We make toys in our own works, with our own tool room and bench assembly. We need a walking, talking toy robot in lorry style for children from five years up. It should look like a lorry that has stood up, with a fist on one side and a light cannon on the other.

One press on a button on its belly starts a short run of walking, speech and flashing lights, after which it goes quiet by itself. It walks upright on hard, level floors and must not fall over as it goes. Children set its arms and head by hand, and the pose should stay.

They will also hold its legs while it walks, twist its arms past their ends and push hard on its feet. Parents change the cells, so these must be out of reach without a tool, the fastener must not get lost, and a cell put in backwards must do no harm. Anything we buy in should be a catalogue item with several makers.

| Target or limit | Value |
|---|---|
| Volume | 100,000 a year |
| Factory cost, without cells | 12 euros at most |
| Height, standing | 330 to 420 mm |
| Width, arms hanging | 270 mm at most |
| Mass with cells | 1.25 kg at most |
| Supply | three AA cells, 4.5 V |
| Walking speed | 50 mm/s at least |
| Arm raised forward; elbow bent; head turned each way | 100; 80; 40 degrees at least |
| Push on a foot, sideways or fore and aft | 50 N |
| Limb forced against its end of travel | shoulder 6, arm twist 2, elbow 4, neck 1 N m |
| Finger's push on a control | 30 N |
| Standards | EN 71-1, EN IEC 62115 |

---

**Walking without lifting a foot**

A robot that lifts its feet must first bring its weight over the other one. With the feet 95 mm apart, the body would sway 47 mm to each side, about twice a second. That needs a second movement and invites falls. So both feet stay on the floor and the legs swing in turn. Each foot has a free heel roller and a toe roller that turns only forwards: the locked foot pushes while the other rolls ahead.

Rigid ankles would tilt the soles with the legs. At 5.3 degrees of swing, rollers 89 mm apart would differ in height by 89 x sin 5.3 = 8 mm, and the robot would rock. A second link, 26 mm behind the leg and equally long at 156 mm, keeps each sole level.

The height range leaves room for this leg: hips at 192 mm and a crown at 374 mm.

**One motor for two legs**

A motor for each leg would need a second gear train and something to keep the legs in step. The cost aim rules that out. One crankshaft with two pins half a turn apart gives the timing for nothing. Each pin has a 7 mm throw and works in a slot 76 mm above the hip.

A foot travels 28.7 mm against the body, so a turn gives up to 57 mm. The ratchet has ten teeth, and a roller of 6.5 mm radius can roll back 2 x pi x 6.5 / 10 = 4 mm before it locks. At 69 rpm that leaves 49 x 69 / 60 = 56 mm/s, if the treads don't slip.

**What the crank needs and gets**

At the mass limit the robot weighs 12.3 N. I take a tenth of that as rolling drag. The foot moves 156 / 76 = 2.05 times as far as the pin, so the crank needs 1.23 x 2.05 x 0.007 = 0.018 N m.

A size 130 motor gives about 0.75 mN m at 6,800 rpm on 4.5 V. A single worm stage of the same ratio, at some 30 per cent efficiency, would leave 0.022 N m, too little margin. Four spur stages of 97:1 lose less and give about 0.045 N m. Their modules rise from 0.5 to 0.7 with the torque. The gears are acetal, and the three compound ones run greased on 2 mm steel shafts; at this speed rolling bearings would only add cost.

A child will hold a leg. The last wheel is therefore loose on the shaft, and a 10 N spring presses it on a toothed jaw. It slips at about 0.11 N m, which is 0.11 / 0.007 / 2.05 = 7.7 N at a foot.

**A 50 N push on a foot**

Pushed fore and aft, the clutch slips until the crank stands at its dead centre. The pin then takes 50 x 156 / 76 = 103 N. Acting 3.4 mm from the disc, this bends the 5 mm acetal pin with 28 N/mm2.

Pushed sideways at the floor, the leg puts 50 x 192 = 9,600 N mm on the hip rod. At 7 mm diameter the stress is 285 N/mm2, which suits bolt steel; a 5 mm rod would see 782. The leg lever's hub is 24 mm long, so its edge pressure is 6 x 9,600 / (7 x 24 x 24) = 14 N/mm2. A bare 6 mm plate would see 229. The lever is a channel of PA6-GF30, 21 mm deep at the hip.

The gearbox carries both legs and lies between the torso halves. Two pairs of ribs, 69 mm apart, straddle it and take about 200 N below and 150 N above. Their prongs are 8 mm wide and end behind the levers' swing.

**Joints set by hand**

Shoulders, upper arms and head turn on hollow flanged stubs trapped between shell halves, the elbows on a 7.5 mm boss. An O-ring, squeezed by a fifth, holds the pose. Ratchet clicks would need springs and more pieces. Lamp leads run through the neck and the right arm, so these joints need end stops or the wires would be twisted off; the left arm shares the pieces.

At the shoulder a lug reaches 21 mm out. Swung back, it meets two ribs at levers of 10.1 and 15.7 mm, and 6 N m puts about 465 N on them; swung forward, it meets one long rib. The straight elbow's heel lies on a ledge 8.5 mm from the pivot, where 4 N m gives 470 N. The arm's axis is 84 mm from the middle. The cannon's handle sweeps 35 mm round it, which decides the width.

**Shells at 100,000 a year**

The volume pays for hard moulds. The shells are ABS: tough, glossy and easy to cement. Walls are 2 mm, which keeps the mass down. Faces have 1.5 degrees of draft, and openings lean 3 degrees where the mould's halves shut on each other. The stubs are split along their length and so need no slides; only the feet, the barrels and the barrel's band do. Shoulders and upper arms use the same pieces on both sides, which saves moulds. Silver trim is painted ABS; clear pieces are PC. Pins are cut on a header, and the crankshaft is turned from hexagon bar that drives jaw and cranks without keys.

**Cells, controls and leads**

The cells lie in the back behind a door. Its M3 screw has a waisted shank and stays in the door when undone. A polarity guard and a 1.1 A resettable fuse are to protect the supply; the main board in the model is still bare. One reversed cell leaves 3 - 1.5 = 1.5 V, which passes the guard and charges that cell, so the circuit must also cut off at low voltage. Walking should take about 0.45 A, a start 1 A. The slide switch is backed by a strap, and a fin on the gearbox stands 0.1 mm behind the button's board. Motor, speaker, switches, lamps, O-rings, clips and screws are catalogue parts; several makers for each are still to be confirmed. Leads that could do harm in the wrong socket have plugs of their own.

**Putting it together**

The gearbox is closed first, then cranks and rods are pressed on. Each finished leg slides on its rods and takes a clip. Drive, arms and head are laid in the back shell. The front shell lies beside it while its leads are plugged in; their slack folds into a tray above the cranks. Eight screws from behind close the torso, and undoing them gives access again.

**Check against the brief**

- Volume: not shown. Hard moulds suit 100,000 a year; mould cycles and bench hours must be worked out.
- Cost: not costed; pieces and bench time must be priced against 12 euros before moulds are ordered. One motor, plain bearings, shared arm pieces and few slides serve it.
- Height: met, 374 mm (330 to 420). Width: met, 237 mm at the worst arm twist (at most 270).
- Mass: met, 1.07 kg with cells (at most 1.25).
- Supply: met, 3 x 1.5 = 4.5 V.
- Short run from one press, and no harm from a reversed cell: not shown; circuit and chip program are still to be made.
- Speed: to be tested; 56 mm/s without slip. Staying upright on the way: to be tested.
- Poses: met, 120, 94 and 45 degrees (at least 100, 80 and 40), with the arm turned clear of the body. Whether the rings hold the cannon arm level is to be tested.
- Foot push: to be tested, with the stresses above. Held legs: slip torque to be measured.
- Shoulder at 6 N m: missed if the child holds the wheel cover, where I estimate that the shell yields from 2.5 N m. Held by the arm, to be tested. Before release for tooling, the shoulder's shell must be strengthened between cover and stub until it holds 6 N m by the cover too; the model still lacks this strengthening.
- Arm twist, elbow and neck: to be tested.
- Push on controls: to be tested.
- Standards: to be tested.

Three weak spots stay open. Shoulders and elbows have no overload release; one must be added if the stops break in test. The play of the leg pivots, 0.1 mm each, lets the body pitch by about 0.4 / 26, or 0.9 degrees. The cells sit high on the back, so the heels have to reach well behind the ankles; that balance must be worked out before release.

design.py (build123d, millimetres) builds the pieces and their assembly, and ends with product, the parts list, where each made piece names the folder of its shop programs. Part 1 of 5:

FILE: design.py
"""Walking, talking toy robot in lorry style. +x is its left, -y its front; left-hand pieces are drawn, right-hand ones mirrored or turned round."""

import math
from functools import cache
from itertools import combinations
from typing import NamedTuple

from build123d import *


# ---------------------------------------------------------------- sizes: mouldings and fasteners
WALL, DRAFT = 2.0, 1.5  # of all shells
RIB, TIE, RIB_DRAFT = 1.3, 3, 0.6
COVE, THIN_COVE, ROOT = 1.0, 0.8, 0.5  # radii of the inside corners: between the shells' walls, between walls of 1.6, and at the roots of posts
SHARP = 40  # facets that turn by more than this meet in a rounded corner inside
GATE_ROOM = 0.6  # left free beside a gate's vestige
SHUT_OFF = 3  # draft of the openings at whose edges the cavity shuts on the core
PLAY, RUNNING_PLAY, CLOSE_PLAY, PIN_DRAFT = 0.15, 0.2, 0.1, 0.55  # between mouldings that nest; in pivots; in the bearings of gears and legs
PIN_GRIP = 0.05  # a steel pin is so much larger than the hole that it is pressed into
SCREW, SCREW_LONG = 2.6, 8  # tapping screw of the shells
SMALL_SCREW, SMALL_SCREW_LONG = 2.2, 6.5  # tapping screw of the boards and the speaker
PILOT, PILOT_DEEPEST = 0.8, 21  # pilot hole as a share of the screw, and the longest core pin
WELL, WELL_WALL, WELL_FLOOR, SCREW_HOLE = 5.6, 1.4, 2.0, 2.9
PEG, PEG_HOLE = 2.8, 2.9  # locating pegs of the trim
GROOVE, GROOVE_DEEP = 0.9, 0.5  # panel lines

# The hollow stub on which shoulders, upper arms and head turn; an O-ring in its groove holds the pose
STUB_BORE, STUB_LAND, STUB_PLAY = 17.8, 4, 0.3
STUB_FLANGE, STUB_HOLLOW, STUB_WAIST, STUB_GROOVE, STUB_GROOVE_WIDE = 21, 10.5, 7, 14.7, 2.6  # the O-ring is squeezed by a fifth
FLANGE_THICK, LUG_ROOT, STOP_THICK = 4, 8, 3.6  # a lug on the flange meets the stops
STUB_NECK, STUB_LONG = STUB_LAND + STUB_PLAY, STUB_LAND + STUB_PLAY + FLANGE_THICK
RING_BORE, RING_CORD = 14, 2

# ---------------------------------------------------------------- sizes: axes
DECK_Z = 332  # top of the chest, where the neck turns
SHOULDER_Z, ARM_X, UPPER_ARM = 320, 84, 73
HIP_Y, HIP_Z, LEG_LONG, LINK_APART = -14, 192, 156, 26  # the weight line falls between leg and link
ANKLE_Z, LINK_Y = HIP_Z - LEG_LONG, HIP_Y + LINK_APART
LEG_Y, CRANK_RISE, THROW = -9, 76, 7  # the crank stands over the leg lever's centre line
CRANK_Z = HIP_Z + CRANK_RISE
HIP_SWINGS = [math.degrees(math.asin((LEG_Y - HIP_Y + pin) / math.hypot(LEG_Y - HIP_Y, CRANK_RISE)) - math.atan2(LEG_Y - HIP_Y, CRANK_RISE)) for pin in (-THROW, THROW)]
SHOULDER_BACK, SHOULDER_FORWARD, SWIVEL, ELBOW_BEND, NECK_TURN = 30, 120, 100, 94, 45  # ranges from the hanging arm and the straight head
SHOULDER_LUG, SWIVEL_LUG, NECK_LUG = (21, 1.5, SHOULDER_BACK), (13, 2.8, SWIVEL - 90), (13, 1.2, NECK_TURN)  # reach, half the tip and slope of the flanks
SHOULDER_STOPS = 8.3, 13.9
ARM_DROOPS = 8, 12
LEFT_SWIVEL, RIGHT_SWIVEL, LEFT_ELBOW = -28, -90, 6


# Shorthand for the outlines below
def tan(degrees):
    return math.tan(math.radians(degrees))


def polar(radius, degrees, centre=(0, 0)):
    return centre[0] + radius * math.cos(math.radians(degrees)), centre[1] + radius * math.sin(math.radians(degrees))


def flipped(points):
    return [(-p[0], *p[1:]) for p in reversed(points)]


def both(points):
    """A symmetric outline or set of places, from its +u half."""
    return list(points) + [p for p in flipped(points) if p[0]]


def pair(outline):
    return [list(outline), flipped(outline)]


def box(u0, u1, v0, v1):
    return [(u0, v0), (u1, v0), (u1, v1), (u0, v1)]


def spaced(a, b, count):
    return [tuple(p + (q - p) * k / (count - 1) for p, q in zip(a, b)) for k in range(count)]


# ---------------------------------------------------------------- sizes: torso; outlines are (x, z), crowns (x, z, depth from the parting)
SIDE_X, BACK_DEEP = 62, 24
CHEST = [(50, 279), (SIDE_X, 283), (SIDE_X, DECK_Z)]
CHEST_FRONT = [(15, 293, 53.5), (15, 331, 49.7), (62, 293, 48.8), (62, 331, 45), (22, 284, 45), (50, 281, 30)]
CHEST_BACK = [(50, 280, BACK_DEEP), (60, 285, BACK_DEEP), (60, 322, BACK_DEEP), (60, 331, 15)]
LAMP_BOX = [(25, 274), (52, 274), (SIDE_X, 281), (SIDE_X, 300), (21, 300)]
LAMP_BOX_FRONT = [(24, 293, 52.5), (61, 293, 48.8), (29, 278, 44.5), (59, 280, 42.5), (29, 275, 34), (52, 275, 31), (24, 299, 45), (61, 299, 45)]
LAMP_BOX_BACK = [(27, 277, BACK_DEEP), (52, 277, BACK_DEEP), (60, 283, BACK_DEEP), (60, 299, BACK_DEEP), (23, 299, BACK_DEEP)]
YOKE = [(26, 318), (SIDE_X, 318), (SIDE_X, 336), (31, 341), (26, 333)]
YOKE_FRONT = [(33, 340, 36), (61, 335, 36), (28, 331, 44), (61, 331, 42), (28, 319, 44), (61, 319, 42)]
YOKE_BACK = [(34, 340, 14), (61, 335, 14), (35, 337, BACK_DEEP), (60, 333, BACK_DEEP), (30, 326, BACK_DEEP), (30, 319, BACK_DEEP), (60, 319, BACK_DEEP)]
WAIST_X, WAIST_R, WAIST_Z, WAIST_TAPER, WAIST_FOOT, WAIST_TOP = 16, 36, 276, 0.25, 220, 289  # the flanks are cones about x = +-WAIST_X
V_RIB = [(9.5, 256), (19, 256), (28, 290), (19, 290)]
V_RIB_FRONT = [(11, 257, 36), (16, 257, 35), (20, 289, 44), (26, 289, 42.5)]
PELVIS = [(44, 190), (47, 196), (47, 222), (40, 230)]
PELVIS_FRONT = [(18, 194, 31), (45, 199, 29.5), (18, 221, 31), (45, 221, 29.5), (38, 224, 22)]
PELVIS_BACK = [(36, 191, 32), (33, 226, 32), (46, 197, 27), (44, 222, 26), (36, 229, 24)]
SKIRT = [(49, 190), (55, 196), (55, 209), (47, 216)]
SKIRT_FRONT = [(48, 198, 28.5), (53.5, 198, 27), (53.5, 208, 27), (46, 214, 27)]
SKIRT_BACK = [(47, 191.5, 29), (53.5, 197, 26), (53.5, 208, 26), (45, 214, 28)]
SKIRT_RAM, SKIRT_RAM_R, SKIRT_RAM_LONG = (54.8, 198), 2.2, 10
CROTCH = [(8, 171), (16, 175), (17, 190), (17, 200)]
CROTCH_FRONT = [(8, 171, 3), (6, 177.5, 26), (15, 180, 21), (13, 189, 33), (15, 199, 31)]
CROTCH_BACK = [(7, 172, 30), (14, 176, 30), (16, 184, 33), (11, 191, 35), (11, 199, 30)]
COD = [(13, 186), (17, 192), (22, 207), (15.5, 233)]
COD_FRONT = [(9, 217, 41.5), (9, 232, 24.8), (9, 190, 36), (12, 207, 40), (20, 207, 33), (15, 193, 31)]
PACK = [(34, 240), (39, 245), (39, 312), (34, 317)]
PACK_DEEP, PACK_RIM = 43, 3
HIP_POD, HIP_POD_DEEP = [(34, 218), (47, 219), (53.5, 224), (53.5, 230), (50, 233), (34, 233)], 11
HIP_BALL, HIP_BALL_R, HIP_BALL_DEEP = (47, 226), 5.6, 21
WING = [(60, 297), (62.8, 298), (70.5, 315), (69.5, 326), (62.8, 330.5), (60, 330.5)]  # the chest's tip in front of the shoulder tyre
WING_DEEP, WING_SLOPE, WING_THICK = 45.6, 0.6, 2.4
WING_SEAT = box(SIDE_X - 4.4, SIDE_X + 3, WING[0][1] - 2.5, WING[-1][1] + 2.5)
CASE_GAP, CASE_GAP_DEEPS = box(12, 20, 183.8, 200), (20.6, 17.6)  # front and back
THIGH_GAP, THIGH_GAP_DEEPS = box(16.6, 52.8, 186, 203), (25, 22.5)  # front and back
TORSO_SCREWS = [*both([(47, 330, 20), (41.8, 255, -1.5), (43, 208, 9)]), (47, 289, 25), (0, 178, -1.5)]
TORSO_TIES = [((0, 176), (0, 168)), *pair([(43.8, 254.5), (50, 253)])]
SHOULDER_TIE = box(48.5, SIDE_X - 2, 330.8, 332.4)  # from each top screw to the shoulder's bearing
GRILLE_FOOT, GRILLE_TOP, GRILLE_SLOTS, GRILLE_SLOT, GRILLE_BAR = (15, 296), (11, 320.5), 7, 2.8, 2.2
GRILLE_RIVETS = spaced((-8, 327), (8, 327), 3)
LAMPS, LAMP_D, LAMP_SEAT, LAMP_LEAN = both([(35, 287), (47, 287.5)]), 8.4, 43.5, 8
PELVIS_PANEL = [(22, 218), (27, 220), (30, 217), (42, 218), (42, 214), (38, 211), (38, 208), (27, 205), (23, 210)]
COD_PANELS = [both([(0, 207.5), (6, 214)]), both([(4, 195), (6, 201), (8, 206)])]
COD_VENTS = [box(-4, 4, z, z + 1.4) for z in (179, 181.6, 184.2, 186.8)]
COD_EYES = [(11, 215), (16, 215), (13, 222)], [(12, 213), (16, 212.5), (13, 209.5)]
CHEST_LINES = [((54, 281), (54, 297)), ((54, 289), (59, 289)), ((12.5, 260.5), (17, 263)), ((14.5, 266.5), (19, 269)), ((16.5, 272.5), (21, 275)),
               ((19, 209), (12.5, 204.5))]
FLANK_BLOCKS = [box(x - 2.8, x + 2.8, z - 1.1, z + 1.1) for x, z in spaced((40, 263.2), (35, 240), 3)]  # between the exhaust pipes
LAMP_BOX_BLOCK = box(42, 48, 275.6, 277.6)
YOKE_SLOT = [(33, 335.5), (58, 332), (58, 333.2), (33, 337)]
WING_PANELS = [[(63.3, 319), (68.8, 319.5), (68, 325), (63.3, 328)], [(63.3, 308), (65.5, 308.5), (69, 316.5), (63.3, 316.5)]]
BACK_CAPS, BACK_CAP_D = both([(53, 322), (39, 322)]), 12
BACK_PIPES, BACK_VENTS = ((43, 315), (38, 310)), [box(x - 1, x + 1, 318.5, 326) for x in range(-12, 13, 6)]
YOKE_SCOOPS = both([(41, 340.9), (52, 339.1)])
BACK_LINES = [((41, 297), (58.5, 297)), ((41, 281), (56, 283))]
POCKET, POCKET_PIN = [(11, 195), (33, 197), (31, 224), (15, 224)], ((26, 209), (26, 222))
SPINE_PANELS = [both([(3.5 + k * 0.7, 195 + k * 6), (4 + k * 0.7, 200 + k * 6)]) for k in range(5)]
TAIL_PANELS = [both([(5, 184.8), (9, 189)]), box(-6, 6, 181.8, 183)]
HIP_PAD = [(36.8, 192.5), (45.5, 197.5), (43, 219.5), (40, 222), (34.5, 222)]

# Trim on the chest and belly
WINDOW = [(15.8, 330), (52, 329), (59.5, 323), (59.5, 305), (53, 297), (23, 294.5), (16.5, 300), (11.4, 324.8)]
FRAME_WIDE, FRAME_HIGH, PANE_THICK = 5, 2.6, 1.2
PANE_GATE = WINDOW[2][0] - FRAME_WIDE + 0.8 - PLAY, 314  # on the pane's outer edge, in a notch of the rebate
FRAME_RIVETS = [*spaced((19, 327.3), (51, 326.4), 5), *spaced((56.8, 321), (56.8, 306.5), 3), *spaced((51.5, 299.5), (27, 297.4), 4), *spaced((19.3, 302), (14.8, 322.5), 4)]
FRAME_PEGS = [(24, 327), (48, 326.4), (36, 298.3)]
PANE_TRACKS = [[(24.5, 315), (31, 315), (31, 320), (37, 320), (37, 323)], [(24, 304), (29, 304), (29, 310), (35, 310), (35, 315)],
               [(33, 302.5), (40, 302.5), (40, 307), (49, 307)], [(38, 306), (38, 311), (52, 311)],
               *([(x, 315), (x, 322)] for x in (42, 45, 48)), *([(21.8, z), (25.5, z)] for z in (307, 309.5, 312))]
PIPE_R, PIPE_SUNK, PIPE_LEVELS = 4.2, 0.5, (269, 257.5, 246)
TRUNK_R, TRUNK_SUNK, TRUNK_END = 5, 1.4, ((14, 238.8), (28, 236))
TRUNK = ((27, 269), (7, 235))  # (degrees round the flank, z) of the collecting pipe's ends
BELLY_PLATE, BELLY_TAB = both([(8.5, 253), (17, 281.5)]), both([(6, 217.5), (8.6, 231)])
BELLY_PADS = [(11, 281), (16.2, 281), (14.4, 275), (11, 274)], [(5, 258), (8.5, 258), (8.5, 262.5), (5, 263.5)]
BELLY_PEGS = both([(12, 277)])
BUTTON_Z, BUTTON_D, BEZEL_R, BEZEL_DEEP = 244, 17.5, 15, 42.5
BUTTON_TRAVEL, BUTTON_PLAY = 0.25, 0.4  # in, on the switch; out, before its lip meets the bezel
TUBE_FOOT, TUBE_LONG, TUBE_R, TUBE_SUNK = 260, 21.5, 4.4, 1.6
TUBE_RIBS = [(6, 7.4), (10.4, 8.2), (14.8, 9), (19.2, 9.8)]  # place and radius
PLATE_THICK = 1.6
HOSE_END, HOSE_TILT, HOSE_R, HOSE_BEND = (48.5, 227.5), 10, 5.2, 11  # the side tubes: (x, z) of the outer end, slope, radius and bend, which lies in one plane
HOSE_RUN, HOSE_OUT, HOSE_KNUCKLE, HOSE_PEG = 32.5, 24.5, 14, 3.6
LIGHT_WINDOW = box(-2.2, 2.2, 261, 272)  # behind the upright tube

# Battery bay and door
CELL_LEVELS, CELL_Y = (298.5, 283.5, 253.5), 35.3  # three AA cells
BAY_X, BAY_FLOOR, BAY_ROOM, BAY_WALL = 28, 28, 7.5, 1.6
DOOR = [(31.5, 243), (35.8, 247), (35.8, 309), (32, 312.8)]
DOOR_WINDOW = both([(22, 277), (29, 290), (23, 303)])
DOOR_RIVETS = [*spaced((-28, 307.5), (28, 307.5), 5), *spaced((-28, 254), (28, 254), 5)]
DOOR_RINGS, DOOR_RING_D = both([(13.8, 267), (23.9, 267)]), 9
DOOR_DISHES = pair([(8.3, 263.5), (10.3, 261.3), (27, 261.3), (29.4, 263.5), (29.4, 270.5), (27, 272.7), (10.3, 272.7), (8.3, 270.5)])
DOOR_TABS, DOOR_TAB_THICK = pair(box(12, 22, 311, 314.8)), 1.2
DOOR_SCREW_Z, DOOR_EAR_R = 239, 6
DOOR_BOSS, DOOR_BOSS_DEEP = 7, 4.2  # the undone screw's thread lies in this boss, behind the ear's threaded hole in which its waist runs free
SWITCH_Z, SWITCH_SLOT = 268.5, (9, 4)
SWITCH_SCREW_X, STRAP_WIDE, INSERT_SEAT, INSERT_DEEP = 11, 9.2, PACK_DEEP - DOOR_BOSS_DEEP, 5.5

# Seats inside the torso
SPEAKER_Z, SPEAKER_SEAT, SPEAKER_SCREW_X, SPEAKER_PRESS = 308, 47.5, 19.5, 0.1
BOARD_Z, BOARD_Y, BOARD_SIZE, BOARD_SCREW_X, BOARD_THICK = 302, 19.5, (60, 30), 23, 1.6
KEY_BOARD_DEEP, KEY_BOARD_SIZE, KEY_BOARD_Z, KEY_SCREW = 23.5, (26, 28), 252.5, (9, 254.5)
CRADLE_X = 10
FORKS = (206, RIB), (275.2, 1.5)  # z and thickness of the twin ribs near the gearbox's foot and at its top
FORK_X, FORK_Y, FORK_PITCH = 26, 6, 4.2  # their prongs end behind the leg levers' swing
TRAY_X, TRAY_Z, TRAY_HIGH = 32, 288, 8  # a tray in the front shell keeps the slack of its leads off the cranks and levers
TRAY_SLOT = -15, 4.4, 31  # x, width and depth of the slot through which the key board's leads come up
WIRE_GUIDE = -23, 243, 5  # x and z of the slot that keeps the motor's leads from the leg lever, and y of its mouth

# ---------------------------------------------------------------- sizes: head, from the middle of the deck
NECK_R, COLLAR_R, COLLAR_HIGH = 16.5, 20, 7
DOME_R, DOME_Z = 18, 20
BAND_R, BAND_FOOT, BAND_TOP, BAND_EDGE = 24.5, 12.5, 27, 2.5
EARS = [(BAND_R - BAND_EDGE, BAND_FOOT), (BAND_R, BAND_FOOT + BAND_EDGE), (BAND_R, BAND_TOP - BAND_EDGE), (BAND_R - BAND_EDGE, BAND_TOP)]
EARS_FRONT = [(21, 13.5, 10), (23, 15.5, 9), (23, 23, 9), (21, 25, 10)]
JAW = [(13, 8.5), (17.5, 12), (17.5, 22), (11, 30)]
JAW_FRONT = [(11, 9, 19), (14.5, 14, 18), (14.5, 22, 18), (6, 28.5, 19.5)]
CREST = [(5.2, 22), (5.2, 40), (3.6, 42)]
CREST_FRONT, CREST_BACK = [(4.5, 27, 21), (4.5, 34, 21), (3.4, 40, 10)], [(4.6, 27, 21), (4.6, 37, 17), (3.4, 41, 7)]
CREST_POCKET = both([(2.5, 28.3), (2.1, 33)])
FACE_RECESS, FACE_FLOOR = both([(8.5, 10.5), (11.8, 15), (11.8, 21.5), (5, 25.5)]), 12.5
VISOR, EYE, VISOR_THICK = both([(8.3, 10.7), (11.6, 15.1), (11.6, 20.5)]), [(4.2, 16.3), (10.6, 16.3), (10.6, 19.8), (4.2, 19)], 1.5
MASK, MASK_FRONT = both([(7.5, 10.8), (9.2, 13), (9.2, 16)]), both([(0, 11.2, 6.5), (0, 15.6, 7), (8, 15.6, 4.5), (7, 11.2, 4)])
NOSE = both([(3.6, 14), (3.6, 22.5)])
BAND_LINES, BAND_STEP = [((-12, z), (12, z)) for z in (16.5, 19.5, 22.5)], [(13.5, 22), (16, 22), (18.5, 16.5), (22, 16.5)]
CREST_LINES = [((1.5, 37), (1.5, 40)), ((7.2, 29.5), (7.2, 35.5))]
GUN_AT, GUN_R, GUN_LONG, POD_LONG = (16.6, 34.4), 3.5, 9, 14
HEAD_SCREWS = [(0, 33, -1.5), (0, 6.2, 0)]
HEAD_TIES = [((-6, 33), (6, 33))]
EYE_LAMPS, EYE_SOCKET = both([(7.4, 18)]), 4.5

# ---------------------------------------------------------------- sizes: shoulder, (x, z) from the arm's centre line on the shoulder axis
TYRE_X, TYRE_R, TYRE_DEEP, TYRE_TREADS = 1.5, 23, 19, 24
BLOCK_FOOT, BLOCK_DEEP = -33.5, 16.5
BLOCK = [(-19.5, -10), (-19.5, -29), (-15, BLOCK_FOOT), (13, BLOCK_FOOT), (18, -28), (22, -19), (22, -10)]
BLOCK_CROWN = [(-17, -11, BLOCK_DEEP), (-17, -27, BLOCK_DEEP), (-14, -31, BLOCK_DEEP), (12, -31, BLOCK_DEEP), (16, -27, BLOCK_DEEP), (20, -18, BLOCK_DEEP),
               (20, -11, BLOCK_DEEP), (-19.5, -29, 13), (-15, BLOCK_FOOT, 13), (13, BLOCK_FOOT, 13), (18, -28, 13), (22, -19, 13)]
SHOULDER_SCREWS = [(9, 8, 0), (9, -12, 0), (-8, 8, 0)]  # under the hub cover
HUB_R, HUB_THICK, HUB_BOLT_R, HUB_BOLTS, HUB_CAP_R = 19.5, 1.5, 14.5, 10, 6
HUB_WING = [(0, -7), (25, -16.5), (28.5, -8), (29, 4), (27.5, 15), (0, 6)]
HUB_WING_CROWN = [(0, -7, 22.5), (23.5, -15.5, 22.5), (26.5, -8, 22.5), (27, 4, 22.5), (25.5, 14, 22.5), (0, 6, 22.5), (25, -16.5, 19.5), (28.5, -8, 19.5), (29, 4, 19.5),
                  (27.5, 15, 19.5)]
FEATHERS = [[(17, z - 1), (29.5, z * 1.3 - 1.2), (29.5, z * 1.3 + 1.6), (17, z + 1)] for z in (-6, -2, 2)]
WING_RIDGE = [(10.5, -2), (11, 3), (14, 6), (22, 9), (25.5, 7.5), (25.5, 6), (22, 7.4), (14.8, 4.7), (12.4, 2.3), (12, -2)]

# ---------------------------------------------------------------- sizes: arms, (y, z) from the elbow
ARM_R, ARM_RIB_R, ARM_RIBS, ARM_LINES = 12, 14, (20.5, 25, 29.5), (14, 16.8)
ARM_TOP = UPPER_ARM + BLOCK_FOOT - STUB_PLAY
CHEEK_R, CHEEK_DEEP, SLOT_HALF, SLOT_TOP = 13, 15, 5.1, 11.8
ARM_SCREWS = [(0, 33.7, 0), (0, 0, -SLOT_HALF - 1)]
TONGUE_R, TONGUE_HALF, FOREARM_TOP = 11, 5, -CHEEK_R - 0.3
ELBOW_RING_ROOM = 0.8 * RING_CORD
ELBOW_PIN, LEDGE_Y = 7.5, 6  # the boss that is the elbow's pivot, and the edge of the ledge that stops it
HEEL = [(-9, -18), (9, -18), (11, -2), (11, SLOT_TOP - 0.05), (LEDGE_Y - 3, SLOT_TOP - 0.05), (-9, -2)]  # its flat top stops the straight elbow
FOREARM = [(15, -69), (19, -60), (19, -20), (15, FOREARM_TOP)]
FOREARM_DEEP = 16
FOREARM_CROWN = [(10, -17, FOREARM_DEEP), (11, -61, FOREARM_DEEP), (19, -20, 9), (19, -60, 9), (15, FOREARM_TOP, 9), (15, -69, 11)]
CUFF = [(17, -69), (20.5, -66), (20.5, -60), (17, -57)]
CUFF_CROWN = [(11, -66, 17.5), (11, -60, 17.5), (20, -66, 9), (20, -60, 9), (15, -69, 12)]
FOREARM_SCREWS = [(0, -21, 0), (0, -58, 0)]
PAD_Z, PAD_R, PAD_DEEP = -40, 12.5, 21  # the round pad on the inner side of the left forearm
PAD_STUDS = [(y, PAD_Z + z) for y in (-2, 2) for z in (-4, 0, 4)]
FOREARM_PANELS = [outline for z in (-46, -42) for outline in pair(box(13.5, 16, z, z + 2.5))]
FIST_HALF, WRIST_Z = (11.5, 13.5), -69.1
FIST_SUNK, WRIST_RIB = 6.4, 5.2  # the fist's spigot is held by the cuff's floor and by a rib so far above it
FINGERS, FIST_LONG = 4, 24  # a closed fist in one moulding
RAM_Z, RAM_LONG, RAM_PEGS, RAM_RIBS = -16, 42, (11.5, 20.5), (9.5, 14, 18.5, 23)  # the dummy rams on the left forearm
SHIELD = [(-22, -3), (-28, -9), (-28, -33), (-25, -37), (-25, -66), (-8, -84), (2, -84), (25, -73), (28, -24), (10, -6)]
SHIELD_X, SHIELD_THICK, SHIELD_FLAT, SHIELD_FALL = 22.5, 2.8, 8, 0.3
SHIELD_PANEL, SHIELD_RIVETS = [(10, -36), (17, -29), (17, -68), (10, -66)], spaced((23, -30), (21.5, -68), 5)
SHIELD_PEGS = [(0, -33), (0, -47)]
PEDESTAL, PEDESTAL_WALL = both([(4, -55), (9, -50), (9, -35), (4, -29)]), 1.5  # the rim on which a shield is cemented
BREECH = [(-11, FOREARM_TOP), (12, FOREARM_TOP), (11, -40), (-12, -40)]
ARMOUR, ARMOUR_DEEP = [(-11, -23), (-20, -31), (-16, -50), (-5, -66), (15, -52), (16, -37), (5, -26)], 15
ARMOUR_WINDOW = [(-2, -28), (-12, -35), (-5, -53), (9, -46), (9, -40), (3, -37), (3, -31)]
ARMOUR_RIVETS, ARMOUR_SLOTS = [(-12, -28), (-15.5, -31.8)], [(at, polar(3.5, 35, at)) for at in spaced((-14.3, -49.5), (-11.3, -53.9), 3)]
ARMOUR_TRACKS = [((-7, -36), (-2, -35)), ((-2, -36), (1, -42)), ((1, -42), (7, -44)), ((-7, -41), (-3, -48))]
SIGHT = [(8, -34), (22, -38), (24.5, -42), (24, -47), (8, -55)]
SIGHT_BARS = -41, -44.5
DRUM_Y, DRUM_R, DRUM_SPAN, DRUM_RIBS = 11, 9.5, (-13, -38), (-21.5, -25.5, -29.5)
HOSE_LOOP, HOSE_LOOP_R, LOOP_THICK, LOOP_RIBS = (-13, -28), 10, 3.8, range(105, 200, 18)
HANDLE = [(-19, -35), (-23, -37), (-35, -53), (-24, -107), (-21, -110), (-11, -110), (-11, -102), (-16.5, -101), (-18.5, -98), (-26.5, -59), (-20, -52), (-14, -50)]
HANDLE_THICK, HANDLE_RIVET = 3.6, (-32, -53.5)
HANDLE_PANELS = [[(-31.3, -62), (-27.8, -62), (-22.5, -87), (-25.8, -89)], [(-29.5, -50), (-27.5, -51.5), (-22, -44), (-24, -42.5)]]
HANDLE_LINE = (-27.5, -93.5), (-19.5, -90)
BARREL_Y, BARREL_R, BARREL_SPAN, BARREL_RIBS = -4.5, 8, (-64.5, -103), spaced((-82,), (-96.5,), 6)
MUZZLE_R, MUZZLE_SPAN, TIP_R, TIP_Z = 10.5, (-98.5, -115.5), 7.8, -124
MUZZLE_SLOTS = [((y, -108), (y, -114)) for y in (-8.5, -5.5, -2.5)]
BARREL_WALL, TIP_FLANGE_Z = 1.6, MUZZLE_SPAN[1] + WALL + 1.8
UNDER_Y, UNDER_R, UNDER_SPAN, UNDER_STRAP = 12, 4.2, (-51, -114), (-104, -111)
UNDER_GROOVES = range(-57, -70, -3)  # above the band, which slides over them
BAND_SPAN, BAND = (-71, -79), both([(5, BARREL_Y - 11), (10.5, BARREL_Y - 5), (10.5, BARREL_Y + 4), (6.8, UNDER_Y + 3), (3.5, UNDER_Y + 7)])
BAND_PANELS, BAND_BARS = [box(-6, -1.2, -77.3, -72.7), box(0.5, 5, -76.3, -73.7)], [box(y, y + 1.3, -77.3, -72.7) for y in (7, 9.6)]
BAND_RIVETS = [(-7.9, -73.3), (-7.9, -76.7)]
WIRE_WAY = [(-3.5, 4), (-3.5, -1.5), (-14, -1.5), (-14, 14), (1, 14), (1, 4)]  # through the cannon's tongue
CANNON_SCREWS = [(1, -21, 0), (-4.5, -59, 0)]
HANDLE_PEGS, HANDLE_PEG_LONG = [(-29.5, -55), (-20, -104.5)], 2  # locate the halves, which are cemented along handle and muzzle

# ---------------------------------------------------------------- sizes: left leg; outlines are (y, z), crowns (y, z, depth from the parting)
THIGH_X, THIGH_IN, THIGH_OUT = 35, 16.4, 16
THIGH = [(-21, 200), (19, 200), (20.5, 167), (16, 138), (-24, 138), (-25.5, 180)]
THIGH_PANEL, THIGH_KNUCKLE = [(-26.2, 177), (-26.2, 186), (-20, 189), (-20, 177)], ((17, 149.5), (17, 164.5))
THIGH_RIDGE = [(-26.8, 178.5), (-26.8, 185.5), (-25, 186.3), (-25, 178.5)]
THIGH_SCREWS = [(LEG_Y, 179, 0), (LEG_Y, 149, 0)]
SHIN_X, SHIN_FRONT = 40, -37
SHIN = [(SHIN_FRONT, 51), (SHIN_FRONT, 156), (-24, 157), (18, 148), (27, 136), (37, 70), (37, 48)]
SHIN_ROWS = [(52, 41, 30.5, 35), (73, 41, 30.5, 35), (96, 39, 30.5, 31.5), (132, 31, 30, 26), (147, 25.5, 27, 17), (155, 22, 24.5, -14)]  # z, outer depth, inner depth, y of the back
SHIN_CROWNS = [[point for row in SHIN_ROWS for z, deep, back in [(row[0], row[side], row[3])] for front in [SHIN_FRONT + 0.06 * (deep - 8)]
                for point in ((front, z, deep - 8), (front + 10, z, deep), (back - 6, z, deep), (back, z, deep - 5))] for side in (1, 2)]
CALF, CALF_R, CALF_SEAT, CALF_TYRE_LONG, CALF_DISH, CALF_TREADS = (15, 95.2), 26.5, 21, 30, 1.6, 26
CALF_WALL, CALF_TYRE_FOOT = 1.8, 0.5  # of the tyre's recess; the chamfer that clears its rounded corner
CALF_FACETS = (0, 70), (-14, 85), (-5, 118)  # a place on each facet that the recess's wall stands on
FENDER, FENDER_DEEP = box(-30, CALF[0] + 8, 60, 140), 43  # the part of a ring round the calf's tyre that is kept
FENDER_CROWN = [(y, z, deep) for z in (61, 139) for y, deep in ((-29, FENDER_DEEP + 1), (CALF[0] - 8, FENDER_DEEP + 1), (CALF[0] + 7, 34))]
CALF_RAM = ((CALF[0] + CALF_R - 5.5, 82), (CALF[0] + CALF_R - 7.5, 128))
CALF_RAM_RIBS = range(24, 37, 4)
CALF_PANEL = [(29.6, 123), (27.7, 136.2), (23, 142.5), (21, 141), (25, 134), (26.5, 123)]
BAR, BAR_R, BAR_DEEP = (37, 65), 5, (33, 38)  # depths: inner, outer
CHEEK = [(-20, 60), (-20, 34), (-9, 22), (20, 23), (30, 33), (30, 60)]
CHEEK_DEEPS, FOOT_GAP_DEEPS = (31, 43), (20.5, 35.5)
KNEE_GAP, FOOT_GAP = box(-26, 19, 141, 165), box(-34.5, 45, 15, 56.4)  # the shin's openings for thigh and foot
CHEEK_CAP, CHEEK_RIVETS = (4, 36), [(-13, 36), (22, 34), (-13, 46), (23, 45)]
SHIN_RINGS, SHIN_RIVETS = [(-8, 76, 6.5), (8, 100, 11)], [(-20, 104), (-20, 120), (-12, 60), (6, 130)]  # on the inner side
KNEE_LINES = [((y, 139), (y - 2, 146)) for y in range(4, 17, 4)]
SHIN_LINES = [((-34, z), (-18, z)) for z in (94, 75)]
SHIN_SCREWS = [(-21.5, 131, 6), (-21.5, 66, 10), (27, 64, 14), (27, 100, 0)]  # from the inner side
LEVER_X, LEVER_THICK, LEVER_RIM, LEVER_FOOT = 22, 6, 1.8, 112
LEVER_ROWS = [(-57, 6.3, 9), (8, 6.3, 9), (27, 3.7, 8.5), (45, 3.7, 7), (62, 5.3, 5.3)]  # height over the hip, and widths before and behind it
LEVER_DEPTHS = [(-80, 8), (-57, 13), (-6, 21), (6, 21), (18, LEVER_THICK)]  # height over the hip, and depth of the rims that take a sideways pull on the leg
LEVER_SCREWS = [(LEG_Y, z, LEVER_X - 1.5 - SHIN_X) for z in (118, 130)]
LINK_X, LINK_THICK, LINK_WIDE, LINK_FLANGE, LINK_EYE = 38, 9, 6, 1.8, 9  # an H in section
HIP_ROD, HIP_ROD_LONG, HIP_HUB, LINK_ROD, LINK_ROD_LONG = 7, 97.4, 11.6, 5, 86  # the hip rod is the longer, and enters the leg first
HIP_CLIP_X, HIP_CLIP, HIP_CLIP_WAY = 46, (6, 12, 0.7), 60  # DIN 6799 6: groove, outside and thickness; it comes in through the thigh's top
HIP_GROOVES = [sorted(HIP_ROD_LONG / 2 + side * x for x in (HIP_CLIP_X - 0.05, HIP_CLIP_X + HIP_CLIP[2])) for side in (-1, 1)]  # from the rod's end
ANKLE_PIN, ANKLE_PIN_SPAN, ANKLE_BOSS, ANKLE_WALL = 5, (13, 79), 2, 4
LEAD_IN = 0.9  # at the mouths of the bores that meet the rods

# The shin's frame and dummy piston; outlines are (x, z), crowns (x, z, depth from FRAME_Y)
FRAME_Y = -26.5
FRAME_BODIES = [([(20, 150), (57, 150), (56, 158), (50, 178), (23, 178), (20, 158)],
                 [(22, 158, 19.5), (54, 158, 19.5), (25, 176, 13.5), (49, 176, 13.5), (22, 151, 19), (55, 151, 19)]),
                ([(20, 157), (56.5, 157), (61, 116), (24, 116)],
                 [(22.5, 156, 18), (54, 156, 18), (24, 138, 15.5), (56, 138, 15.5), (26, 117, 15.5), (58, 117, 15.5)]),
                ([(24, 130), (60, 130), (64, 98), (25, 98)],
                 [(33, 122, 26.5), (53, 122, 26.5), (33, 104, 26.5), (55, 104, 26.5), (26, 128, 14), (58, 128, 14), (26, 99, 12), (62, 99, 12)]),
                ([(25, 110), (63, 110), (65, 52.3), (26, 52.3)],
                 [(33, 107, 26), (55, 107, 26), (31, 78, 23.5), (59, 78, 23.5), (29, 53, 14), (62, 53, 14), (26, 108, 12), (62, 108, 12)])]
FRAME_WINDOWS = [[(25.5, 154.5), (51.5, 154.5), (53, 138), (51.5, 124.3), (34, 124.3), (28, 131), (26.5, 138)],
                 [(35.5, 103), (52.5, 103), (57, 80), (57.5, 56.5), (33.5, 56.5), (33, 80)]]
FRAME_EARS = [box(21.5, 26, 107, 122), box(60.3, 65.5, 107, 122)]
FRAME_BADGE = [[(43 + x, z) for x, z in both([(2 + k, 113 + 3 * k), (2.8 + k, 115.2 + 3 * k)])] for k in range(3)]
FRAME_BOLTS, KNEE_RIMS = [(36.2, 111.5), (50.5, 111.5)], [((23.5, 158.6), (26.3, 175.4)), ((52.5, 158.6), (47.8, 175.4))]
KNEE_LAMPS, KNEE_LAMP_D = [(32, 167), (43.3, 167)], 6.6
PISTON_TOP, PISTON_FOOT, PISTON_BED, PISTON_ARM = (38.5, 154), (46, 57), 3.5, (33.7, 56.7, 68.5, 10.5)  # arm: from x, to x, z and radius
PISTON_RIBS, PISTON_COILS = (11.5, 17, 22.5), (53, 57.5, 62)  # from its top

# The foot; outlines are (x, y), crowns (x, y, height over the sole)
SOLE_Z, FOOT_X = 1.5, 47.5
FOOT_BODIES = [([(28, -59), (42, -62), (57, -62), (71, -58), (75, -48), (79, 5), (77, 38), (18, 38), (16, 5), (23, -48)],
                [(33, -56, 15.5), (43, -58.5, 15.5), (57, -58.5, 15.5), (68, -55, 15.5), (28, -32, 27), (71, -32, 27), (18, 5, 16), (77, 5, 16), (20, 37, 16), (75, 37, 16),
                 (23, -15, 27), (72, -15, 27)]),
               ([(20, -47), (78, -47), (82, -22), (83, 2), (12, 2), (14, -22)], [(23, -45, 9), (76, -45, 9), (79, -22, 15), (80, 0, 16.5), (15, 0, 16.5), (17, -22, 15)])]
HEEL_BAND, HEEL_STEP = (64, -10, 54, 25, 17.5, 0.8), 32  # rounded blocks: width, front, back, corner, height and edge
FOOT_DOME = (53, -38.5, 49, 21, 49, 13)
ANKLE_HALF = FOOT_DOME[0] / 2 - (ANKLE_Z - SOLE_Z) * tan(DRAFT)  # half the dome's width at the pins
FOOT_CREST = ([(36.5, -40), (FOOT_X, -43), (58.5, -40), (58.5, -15), (36.5, -15)],
              [(FOOT_X, -40.5, 35), *((x, y, high) for x in (38.5, 56.5) for y, high in ((-39, 36), (-37.5, 42), (-34, 47), (-28, 50), (-17, 50)))])
FOOT_GUARD = ([(FOOT_X + x, y) for x, y in both([(10, -39.4), (25, -33), (25.9, -16)])],
              [(FOOT_X + x, y, high) for x, y, high in both([(9.5, -38, 39), (23.5, -31.8, 39), (24.3, -17, 39), (9, -32, 46), (20, -27, 46), (21, -17, 46)])])
INSTEP_RIBS = [box(42, 55, y, y + 1.6) for y in range(-56, -46, 3)]
INSTEP, INSTEP_CROWN = [(38, -62.5), (58, -62.5), (60, -30), (36, -30)], [(40, -59.5, 16.5), (57, -59.5, 16.5), (39, -44, 24), (58, -44, 24), (39, -31, 30), (58, -31, 30)]
SOLE_SCREWS = [(x, y, 4) for x, y in ((28, -40), (69, -40), (27, 34), (68, 34))]
SOLE_WINDOWS = [box(37, 47, -24, -18), box(46, 50, -11, -3), box(38, 43, 3, 6), box(53, 58, 3, 6), box(24, 30, 11, 19), box(64, 70, 12, 18)]
ROLLER_R, HUB_SEAT_R, AXLE, AXLE_LONG = 6.5, 4.5, 2, 22
TOE_ROLLER, TOE_TREAD, TOE_RIBS = (49.5, -48), 9, 12
HEEL_ROLLER, HEEL_TREAD, HEEL_RIBS = (46.5, 41), 14, 24
SADDLE, RATCHET_THICK, TREAD_STRETCH = 9.3, 2.8, 0.03
TOE_SHIFT = (TOE_TREAD - RATCHET_THICK) / 2  # from the ratchet's face to the roller's middle
RATCHET_R, RATCHET_ROOT, RATCHET_TEETH, RATCHET_AT, PAWL_REACH, PAWL_LIFT = 5.2, 3.8, 10, 54, 10.5, 20
TOE_FLANGE_R, TOE_FLANGE, TEETH_END = RATCHET_R + 0.1, 0.9, -3.2  # a plain flange between tread and teeth carries the gate, where nothing runs
NOSE_FACE = -TOE_FLANGE - 0.5  # the pawl's nose keeps clear of that flange
HEEL_RIM = HUB_SEAT_R + 0.07, -HEEL_TREAD / 2 - 0.1  # radius and place of the heel hub's parting and gate, beside the tread
TAIL_REACH, TAIL_RISE, TAIL_THICK, TAIL_POST = 5.5, 3, 1.4, 2.2  # the pawl's spring stands so far behind its axle, on a post of the sole
PAWL_WIRE, PAWL_SPRING_D, PAWL_COILS, PAWL_FREE = 0.2, 3, 8, 7.5  # 0.14 N on the tail
TAIL_END = TAIL_REACH + PAWL_SPRING_D / 2 + 1.5
PAWL_FITTED = ROLLER_R + TAIL_RISE - SOLE_Z - WALL

# ---------------------------------------------------------------- sizes: gearbox, all
CASE_X, CASE_WALL, CASE_FOOT, CASE_TOP = 18, 1.6, 185, 281
CASE = [(-20, CASE_FOOT), (17, CASE_FOOT), (17, 228), (12, 250), (12, CASE_TOP), (-21.5, CASE_TOP), (-21.5, 263), (-16, 248), (-16, 212), (-20, 202)]
CASE_FIN = box(0.1 + BOARD_THICK - KEY_BOARD_DEEP, 0.5 + CASE[7][0], 239.5, 241.5)  # backs the key board against a hard push on the button
CASE_SCREWS = [(y, z, -1.2) for y, z in ((4.5, 273.5), (-8.5, 203), (9.5, 203))]
STAGES = [(10, 42, 0.5), (10, 39, 0.5), (12, 30, 0.6), (11, 26, 0.7)]  # pinion, wheel and module, from the motor on: 97 to 1
SHIFT, ADDENDUM, BACKLASH = 0.3, 1, 0.1  # in modules
MOTOR_RIB, MOTOR_RIBS_AT, MOTOR_SQUEEZE = 1.0, 4, 0.03  # ribs in the motor's pocket, two on each flat, are crushed so far by its can
TRAIN_LEAN = 13  # the shafts stand in a line that leans back from the crank
GEAR_SPANS = [(14.5, 11.5, 5.5), (11.25, 8.2, 1.5), (6, 2, -4.5)]  # x of each compound gear's wheel face, step and pinion end
POST_FACES = [GEAR_SPANS[k][0] for k in (0, 0, 2)]  # the first wheel overlaps the second, and keeps it in its place
END_PLAY, SHAFT_SEAT = 0.25, 2.3  # between a gear and its posts; depth of the shaft in the lid
OUTPUT_SPAN, PINION_SPAN = (0.5, -3.5), (15.5, 10.5)
GEAR_SHAFT, GEAR_SHAFT_LONG, ROD_SEAT, ROD_LAND = 2, 18, 6, 3  # a rod's seat grips on its outer land, and is drafted behind it
CRANKSHAFT, CRANKSHAFT_LONG, CRANKSHAFT_LEAD = 4, 43, 0.5  # a hexagon, across its flats
CLIP_X, CLIP_GROOVE, CLIP_GROOVE_WIDE, CLIP_D, CLIP_THICK = 14.7, 3.2, 0.65, 7, 0.6  # DIN 6799 3.2
CRANK_HUB, CRANK_PIN, CRANK_DISC, CRANK_HUB_X = 8, 5, (18.5, 21.6), 15.4
JAW_R, JAW_THICK, JAW_TOOTH, JAW_TEETH, JAW_SLEEVE = 6, 3, 1.2, 3, 7.6
SPRING_WIRE, SPRING_D, SPRING_COILS, SPRING_FREE = 0.6, 6, 8, 23.5  # about 10 N: greased, the clutch slips at about 0.11 N m
SPRING_FITTED, CLUTCH_LIFT = CLIP_X - OUTPUT_SPAN[0], GEAR_SPANS[2][1] - OUTPUT_SPAN[0]

# ---------------------------------------------------------------- sizes: battery contacts
CONTACT_THICK, CONTACT_WIDE, CONTACT_HIGH, CONTACT_CORNER = 0.4, 13, 13, 1.5
TAG_AT, TAG_WIDE, TAG_RADIUS, TAG_LONG = 4, 2, 0.3, 3.5  # the tags pass through the bay's floor, are bent over behind it, and take the leads
COIL_WIRE, COIL_D, COIL_TURNS, COIL_FREE = 0.5, 5, 4, 8  # 3.5 N on the shortest AA cell, 5.8 N on the longest

# ---------------------------------------------------------------- sizes: bought units
MOTOR_D, MOTOR_FLATS, MOTOR_BODY, MOTOR_CAP, MOTOR_TABS, MOTOR_TAB_AT = 20.1, 15.1, 25, 5, 3, 6.6  # size 130
MOTOR_SHAFT, MOTOR_SHAFT_LONG, MOTOR_BOSS, MOTOR_BOSS_HIGH = 2, 9, 6.1, 1.6
SPEAKER_D, SPEAKER_H, SPEAKER_RIM, SPEAKER_RIM_H, SPEAKER_TRAY = 28, 5, 2, 0.6, 2.6
SPEAKER_FLOOR, SPEAKER_CUP, SPEAKER_VENT, SPEAKER_TAGS_AT, SPEAKER_TAG_PITCH = 22, 13.5, 2.2, 8.9, 2.7
SLIDE_L, SLIDE_W, SLIDE_H, SLIDE_LEVER, SLIDE_TRAVEL, SLIDE_PITCH, SLIDE_PINS = 12.7, 6.9, 8, (4, 3, 4), 4, 4.7, 3.2
TACT_W, TACT_H, TACT_BODY, TACT_BUTTON, TACT_PADS = 6, 5, 3.5, 3.5, (8, 4.5)
LED_D, LED_FLANGE, LED_PITCH, LED_LEADS = 3, 1, 2.5, 4
CELL_D, CELL_LONG, VOLTS = 14.3, 50.3, 4.5  # IEC LR6 (AA), three in series
INSERT_D, INSERT_LONG = 4, 4  # brass insert M3
DOOR_SCREW, DOOR_SCREW_PITCH, DOOR_SCREW_LONG, DOOR_SCREW_THREAD, DOOR_SCREW_WAIST = 3, 0.5, 10, 4, 2.2  # captive screw M3 with an ISO 7045 head


# ================================================================ features of moulded pieces
class View(NamedTuple):
    """A drawing plane: u runs across it, v up it, and w out of it, the way the mould opens."""
    u: tuple
    v: tuple
    w: tuple
    origin: tuple = (0, 0, 0)

    def at(self, u, v, w=0.0):
        return Vector(self.origin) + Vector(self.u) * u + Vector(self.v) * v + Vector(self.w) * w

    def raised(self, w):
        return self._replace(origin=tuple(self.at(0, 0, w)))

    def opposite(self):
        return self._replace(w=tuple(-Vector(self.w)))

    def sloped(self, u, v, w, per_u, per_v):
        """The same view drawn on a slanted face through (u, v, w); the pull stays as it is."""
        pull = Vector(self.w)
        return View(tuple(Vector(self.u) + pull * per_u), tuple(Vector(self.v) + pull * per_v), self.w, tuple(self.at(0, 0, w - per_u * u - per_v * v)))

    def seat(self, u, v, w):
        """Where a screw or lamp stands whose own z points along w."""
        return Location(Plane(self.at(u, v, w), x_dir=self.u, z_dir=self.w))


FRONT, LEFT, UP = View((1, 0, 0), (0, 0, 1), (0, -1, 0)), View((0, 1, 0), (0, 0, 1), (1, 0, 0)), View((1, 0, 0), (0, 1, 0), (0, 0, 1))
BACK, RIGHT, DOWN = FRONT.opposite(), LEFT.opposite(), UP.opposite()
FAR = 70  # beyond every shell, seen from its parting


def strip(a, b, wide):
    (du, dv), half = (b[0] - a[0], b[1] - a[1]), wide / 2 / math.dist(a, b)
    return [(a[0] + dv * half, a[1] - du * half), (b[0] + dv * half, b[1] - du * half), (b[0] - dv * half, b[1] + du * half), (a[0] - dv * half, a[1] + du * half)]


def sides(outline):
    """Each side's outward normal and distance from the origin."""
    edges = list(zip(outline, [*outline[1:], outline[0]]))
    way = math.copysign(1, sum(a[0] * b[1] - b[0] * a[1] for a, b in edges))
    normals = [(way * (b[1] - a[1]) / math.dist(a, b), way * (a[0] - b[0]) / math.dist(a, b)) for a, b in edges]
    return [(*n, n[0] * a[0] + n[1] * a[1]) for n, a in zip(normals, outline)]


def inset(outline, by):
    lines = sides(outline)
    return [(p[0] - by * (a[0] + b[0]) / (k := 1 + a[0] * b[0] + a[1] * b[1]), p[1] - by * (a[1] + b[1]) / k) for p, a, b in zip(outline, [lines[-1], *lines], lines)]


def sewn(view, polygons):
    return Solid(Shell([Face(Wire.make_polygon([view.at(*p) for p in polygon])) for polygon in polygons])).fix()

def pad(view, outline, w0, w1, draft=DRAFT, bevel=None):
    """An outline extruded from w0 to w1; it narrows on the way by the draft, or by a bevel."""
    low = [(*p, w0) for p in outline]
    high = [(*p, w1) for p in inset(outline, abs(w1 - w0) * tan(draft) if bevel is None else bevel)]
    return sewn(view, [low, high, *([low[k - 1], low[k], high[k], high[k - 1]] for k in range(len(low)))])


def peg(view, u, v, d, w0, w1, draft=RIB_DRAFT, tip=None):
    """A round boss or hole, d across at w0; it narrows toward w1 by the draft, or to the tip's diameter."""
    long, plane = abs(w1 - w0), Plane(view.at(u, v, w0), z_dir=Vector(view.w) * (w1 - w0))
    tip = d - 2 * long * tan(draft) if tip is None else tip
    return Solid.make_cylinder(d / 2, long, plane) if tip == d else Solid.make_cone(d / 2, tip / 2, long, plane)


def running_bore(view, shaft, w0, w1, u=0, v=0, play=RUNNING_PLAY):
    """A moulded bearing hole: closest to its shaft at w0, and opening toward w1 by the core pin's draft."""
    return peg(view, u, v, shaft + play, w0, w1, -PIN_DRAFT)


def lead_in(view, bore, w, way, u=0, v=0):
    """The cone at a bore's mouth, which lies at w; the bore runs that way along the pull."""
    return peg(view, u, v, bore + 2 * LEAD_IN, w, w + way * (LEAD_IN + 0.5), tip=bore - 1)


def turned(origin, along, toward, profile, arc=360):
    """A profile of (radius, place along the axis[, fillet]) revolved."""
    points = [origin + toward * p[0] + along * p[1] for p in profile]
    face = Face(Wire.make_polygon(points))
    for point, corner in zip(points, profile):
        if len(corner) > 2:
            face = face.fillet_2d(corner[2], [face.vertices().sort_by_distance(point)[0]])
    return Solid.revolve(face, arc, Axis(origin, along))


def upright(view, u, v, profile):
    """A revolve about the pull."""
    pull = Vector(view.w)
    return turned(view.at(u, v), pull, Plane((0, 0, 0), z_dir=pull).x_dir, profile)


def lying(view, a, b, profile):
    """Half a revolve that lies on the parting, along the line from a toward b."""
    along = (view.at(*b) - view.at(*a)).normalized()
    return turned(view.at(*a), along, Vector(view.w).cross(along), profile, 180)


def rod(r, a0, a1, edge=0.0, wall=0.0):
    """The profile of a lying cylinder with rounded rims; its ends are slightly coned, for draft."""
    r, a0, a1, corner = r - wall, a0 + wall, a1 - wall, (edge - wall,) * (edge - wall > 0.2)
    return [(0, a0), (r, a0 + r * tan(2 * DRAFT), *corner), (r, a1 - r * tan(2 * DRAFT), *corner), (0, a1)]


def beads(view, a, b, places, r, thick):
    """Rounded ribs round a lying cylinder."""
    return [lying(view, a, b, [(r - 3, s - thick / 2 - 0.2), (r, s - thick / 2, 0.4 * thick), (r, s + thick / 2, 0.4 * thick), (r - 3, s + thick / 2 + 0.2)]) for s in places]


def knob(view, u, v, r, high, edge, wall=0.0, cove=0.0):
    """A drafted round boss from the parting up, with a rounded rim."""
    return upright(view, u, v, [(0, 0), (r - wall, 0), (r - wall - high * tan(DRAFT), high - wall, max(edge - wall, cove, 0.4)), (0, high - wall)])


@cache
def hull_planes(points):
    found = {}
    for a, b, c in combinations(points, 3):
        p, q = [b[k] - a[k] for k in range(3)], [c[k] - a[k] for k in range(3)]
        n = [p[k - 2] * q[k - 1] - p[k - 1] * q[k - 2] for k in range(3)]
        if (size := math.hypot(*n)) > 1e-6:
            for way in (size, -size):
                x, y, z = (k / way for k in n)
                d = x * a[0] + y * a[1] + z * a[2]
                if all(x * s[0] + y * s[1] + z * s[2] < d + 1e-6 for s in points):
                    found.setdefault((round(x, 4), round(y, 4), round(z, 4)), (x, y, z, d))
    return list(found.values())


def corner_strip(edge, a, b, r):
    """What a radius takes off a straight edge between faces with the normals a and b; it runs on past the edge's ends."""
    out = (a + b) / (1 + a.dot(b))
    axis = edge @ 0 - (edge % 0) * 10 - out * r
    back = Wire.make_polygon([axis + a * r, axis + a * (r + 1), axis + out * (r + 1), axis + b * (r + 1), axis + b * r], close=False)
    arc = Edge.make_three_point_arc(axis + b * r, axis + out.normalized() * r, axis + a * r)
    return Solid.extrude(Face(Wire([*back.edges(), arc])), (edge % 0) * (edge.length + 20))


def rounded(room, view, r):
    """A convex faceted room with its sharp corners rounded, but for those on the parting."""
    walls = [face for face in room.faces() if face.normal_at().dot(Vector(view.w)) > -0.9]
    corners = [(edge, a.normal_at(), b.normal_at()) for a, b in combinations(walls, 2) for edge in set(a.edges()) & set(b.edges())]
    for edge, a, b in corners:
        if a.get_angle(b) > SHARP and edge.length > 6 * r:
            room -= corner_strip(edge, a, b, r)
    return room


def coved(room, view, r):
    """A drafted pocket with all its corners rounded, but for those round its mouth, which lies toward -w."""
    with BuildPart() as pocket:
        add(room)
        mouth = pocket.faces().sort_by(Axis((0, 0, 0), view.w))[0]
        fillet([edge for edge in pocket.edges() if edge not in mouth.edges()], r)
    return pocket.part


def facets(view, outline, crown, wall=0.0, cove=0.0, draft=DRAFT):
    """A faceted body over a convex outline on the parting, through the crown's points (u, v, w), with draft all round.
    With a wall: the room inside it, whose corners are rounded by the cove."""
    lean, stand = math.sin(math.radians(draft)), math.cos(math.radians(draft))
    planes = [p for p in hull_planes(tuple((*p, 0) for p in outline) + tuple(crown)) if p[2] > lean + 0.01]
    planes += [(x * stand, y * stand, lean, d * stand) for x, y, d in sides(outline)]
    planes = [(*p[:3], p[3] - wall) for p in planes] + [(0, 0, -1, 0)]
    polygons = []
    for plane in planes:
        flat = Plane(Vector(plane[:3]) * plane[3], z_dir=plane[:3])
        polygon = [tuple(flat.origin + flat.x_dir * u + flat.y_dir * v) for u, v in box(-999, 999, -999, 999)]
        for other in (p for p in planes if p is not plane):
            over = [sum(n * k for n, k in zip(other, p)) - other[3] for p in polygon]
            kept = []
            for k, p in enumerate(polygon):
                if over[k - 1] * over[k] < 0:
                    kept.append(tuple(s + (t - s) * over[k - 1] / (over[k - 1] - over[k]) for s, t in zip(polygon[k - 1], p)))
                kept += [p] * (over[k] <= 0)
            polygon = [p for k, p in enumerate(kept) if math.dist(p, kept[k - 1]) > 1e-6]
        polygons += [polygon] * (len(polygon) > 2)
    return rounded(sewn(view, polygons), view, cove) if cove else sewn(view, polygons)


def level(outline, w):
    return [(*p, w) for p in outline]


def fused(solids):
    with BuildPart() as whole:
        for solid in solids:
            add(solid)
    return whole.part


def cut(solids):
    add(solids, mode=Mode.SUBTRACT)


def common(solids, limit):
    """What each of the solids has in common with the limit."""
    return [s for solid in solids if (part := solid & limit) for s in part.solids()]


def on(body, view, u, v):
    """The view drawn on the face of the body that lies over (u, v)."""
    pull = Vector(view.w)
    point, normal = max(body.find_intersection_points(Axis(view.at(u, v), pull)), key=lambda hit: hit[0].dot(pull))
    return view.sloped(u, v, (point - view.at(u, v)).dot(pull), -normal.dot(Vector(view.u)) / normal.dot(pull), -normal.dot(Vector(view.v)) / normal.dot(pull))


def height(body, view, u, v):
    return (on(body, view, u, v).at(u, v) - view.at(u, v)).dot(Vector(view.w))


def middle(outline):
    return tuple(sum(p[k] for p in outline) / len(outline) for k in (0, 1))


def panels(body, view, outlines, high, bevel=0.3):
    """Bevelled panels on the body's faces: raised by high, or to be cut in if it is negative."""
    if high < 0:
        return [pad(on(body, view, *middle(o)), inset(o, bevel / 2), high, 5, -5) for o in outlines]
    return [pad(on(body, view, *middle(o)), inset(o, -0.6 * bevel / high), -0.6, high, bevel=bevel * (1 + 0.6 / high)) for o in outlines]


def rivets(body, view, places, d, high, root=1.0):
    """Dummy rivet or bolt heads."""
    return [upright(view.raised(height(body, view, u, v)), u, v, [(0, -root), (d / 2 + 0.1, -root), (d / 2, high, min(0.8 * high, 0.4 * d)), (0, high)]) for u, v in places]


def grooves(form, view, lines):
    """Panel lines, which follow the shell's faces."""
    core = form(GROOVE_DEEP)
    return [s for a, b in lines for s in (pad(view, strip(a, b, GROOVE), 0, FAR, 0) - core).solids()]


def within(form, view, solids):
    """Bosses and ribs, ended inside the wall of the shell that they stand on."""
    return common(solids, fused([form(WALL / 2), pad(view, box(-400, 400, -400, 400), 0, -FAR, 0)]))


def stand(shell, posts):
    """Adds posts to the shell, each with a fillet round its root."""
    for post in posts:
        add(post)
        fillet(shell.edges(Select.NEW), ROOT)


def rib(view, outline, w):
    """A rib whose free edge lies at w and that thickens toward the wall."""
    return pad(view, outline, w, FAR, -RIB_DRAFT)


def ties(view, lines):
    """Ribs that join bosses to the walls beside them."""
    return [rib(view, strip(a, b, TIE), 0.3) for a, b in lines]


def bosses(view, screws, d=SCREW):
    """Screws are (u, v, w): w is where boss and well meet, in the view of the shell with the boss."""
    return [peg(view, u, v, 2 * d, w, FAR, -RIB_DRAFT) for u, v, w in screws]


def pilots(form, view, screws, d=SCREW):
    return [peg(view, u, v, PILOT * d + 0.1, w - 1, min(height(form(WALL), view, u, v), w + PILOT_DEEPEST), 0.5) for u, v, w in screws]


def well_posts(view, screws):
    """Each ends in a collar that takes the boss's tip, and so locates the halves."""
    return [peg(view, u, v, WELL + 2 * WELL_WALL, -w - 1, FAR, -RIB_DRAFT) for u, v, w in screws]


def well_holes(view, screws):
    return [s for u, v, w in screws for s in (peg(view, u, v, SCREW_HOLE, -w - 1, WELL_FLOOR - w + 1, 0), peg(view, u, v, 2 * SCREW + 2 * PLAY, -w, -w - 1.5, -5))]


def wells(view, screws):
    return [peg(view, u, v, WELL, WELL_FLOOR - w, FAR, -RIB_DRAFT) for u, v, w in screws]


def screw_seats(view, screws):
    return [view.seat(u, v, WELL_FLOOR - w) for u, v, w in screws]


def stub(view, a, b, root):
    """Half the hollow stub, from the housing's outer face at a toward b; its root reaches back into its own shell."""
    journal, groove, flange = (STUB_BORE - STUB_PLAY) / 2, STUB_GROOVE / 2, STUB_FLANGE / 2
    near, far = (STUB_LAND - STUB_GROOVE_WIDE) / 2, (STUB_LAND + STUB_GROOVE_WIDE) / 2
    return lying(view, a, b, [(0, -root), (journal, -root), (journal, near - 0.1), (groove, near), (groove, far), (journal, far + 0.1), (journal, STUB_NECK),
                              (flange, STUB_NECK + 0.1), (flange, STUB_LONG - 0.2), (0, STUB_LONG + 0.3)])


def stub_way(view, a, b, root):
    """The stub's hollow, which narrows under the groove to keep the wall's thickness."""
    hollow, waist = STUB_HOLLOW / 2, STUB_WAIST / 2
    return lying(view, a, b, [(0, -root), (hollow, -root), (hollow, -2.2), (waist, -0.4), (waist, STUB_NECK), (hollow, STUB_NECK + 2.2), (hollow, STUB_LONG + 1), (0, STUB_LONG + 1)])


def bore(view, a, b, d):
    """A half-round notch in the parting."""
    return lying(view, a, b, [(0, 0), (d / 2, 0), (d / 2, math.dist(a, b)), (0, math.dist(a, b))])


def lug(view, reach, tip, slope, whole=True):
    """The tooth on a stub's flange, or the half of it toward +u; the view's w is the stub's axis. Its flanks slope so that they meet the stops flat."""
    half = [(tip + (reach - LUG_ROOT) * tan(slope), LUG_ROOT), (tip, reach)]
    return pad(view, both(half) if whole else [(0, LUG_ROOT), *half, (0, reach)], STUB_NECK + 0.15, STUB_LONG - 0.25, 0)


def stop_face(reach, tip, slope):
    """How far from the axis the stop's face lies that a lug's flank meets."""
    return polar(reach, slope)[1] + polar(tip, slope)[0]


def mirrored(part):
    with BuildPart() as other:
        add(part.mirror(Plane.YZ))
    return other.part


# ================================================================ torso
WINDOW_FACE = FRONT.sloped(*CHEST_FRONT[0], -0.1, -0.1)
BELLY_FACE = FRONT.sloped(0, WAIST_Z, WAIST_R + 0.5, 0, WAIST_TAPER)
WING_FACE = FRONT.sloped(WING[0][0], SHOULDER_Z, WING_DEEP, -WING_SLOPE, 0)
SPEAKER_SCREWS = both([(SPEAKER_SCREW_X, SPEAKER_Z, SPEAKER_SEAT - 4.5)])
KEY_SCREWS = both([(*KEY_SCREW, KEY_BOARD_DEEP)])
BOARD_SCREWS = both([(BOARD_SCREW_X, BOARD_Z, BOARD_Y)])
SWITCH_SCREWS = both([(SWITCH_SCREW_X, SWITCH_Z, PACK_DEEP - WALL - SLIDE_H)])


def waist_r(z):
    return WAIST_R + WAIST_TAPER * (z - WAIST_Z)


def flank(degrees, z, out=0.0):
    """A point on the left flank, so many degrees round from the front."""
    deep, x = polar(waist_r(z) + out, degrees)
    return Vector(WAIST_X + x, -deep, z)
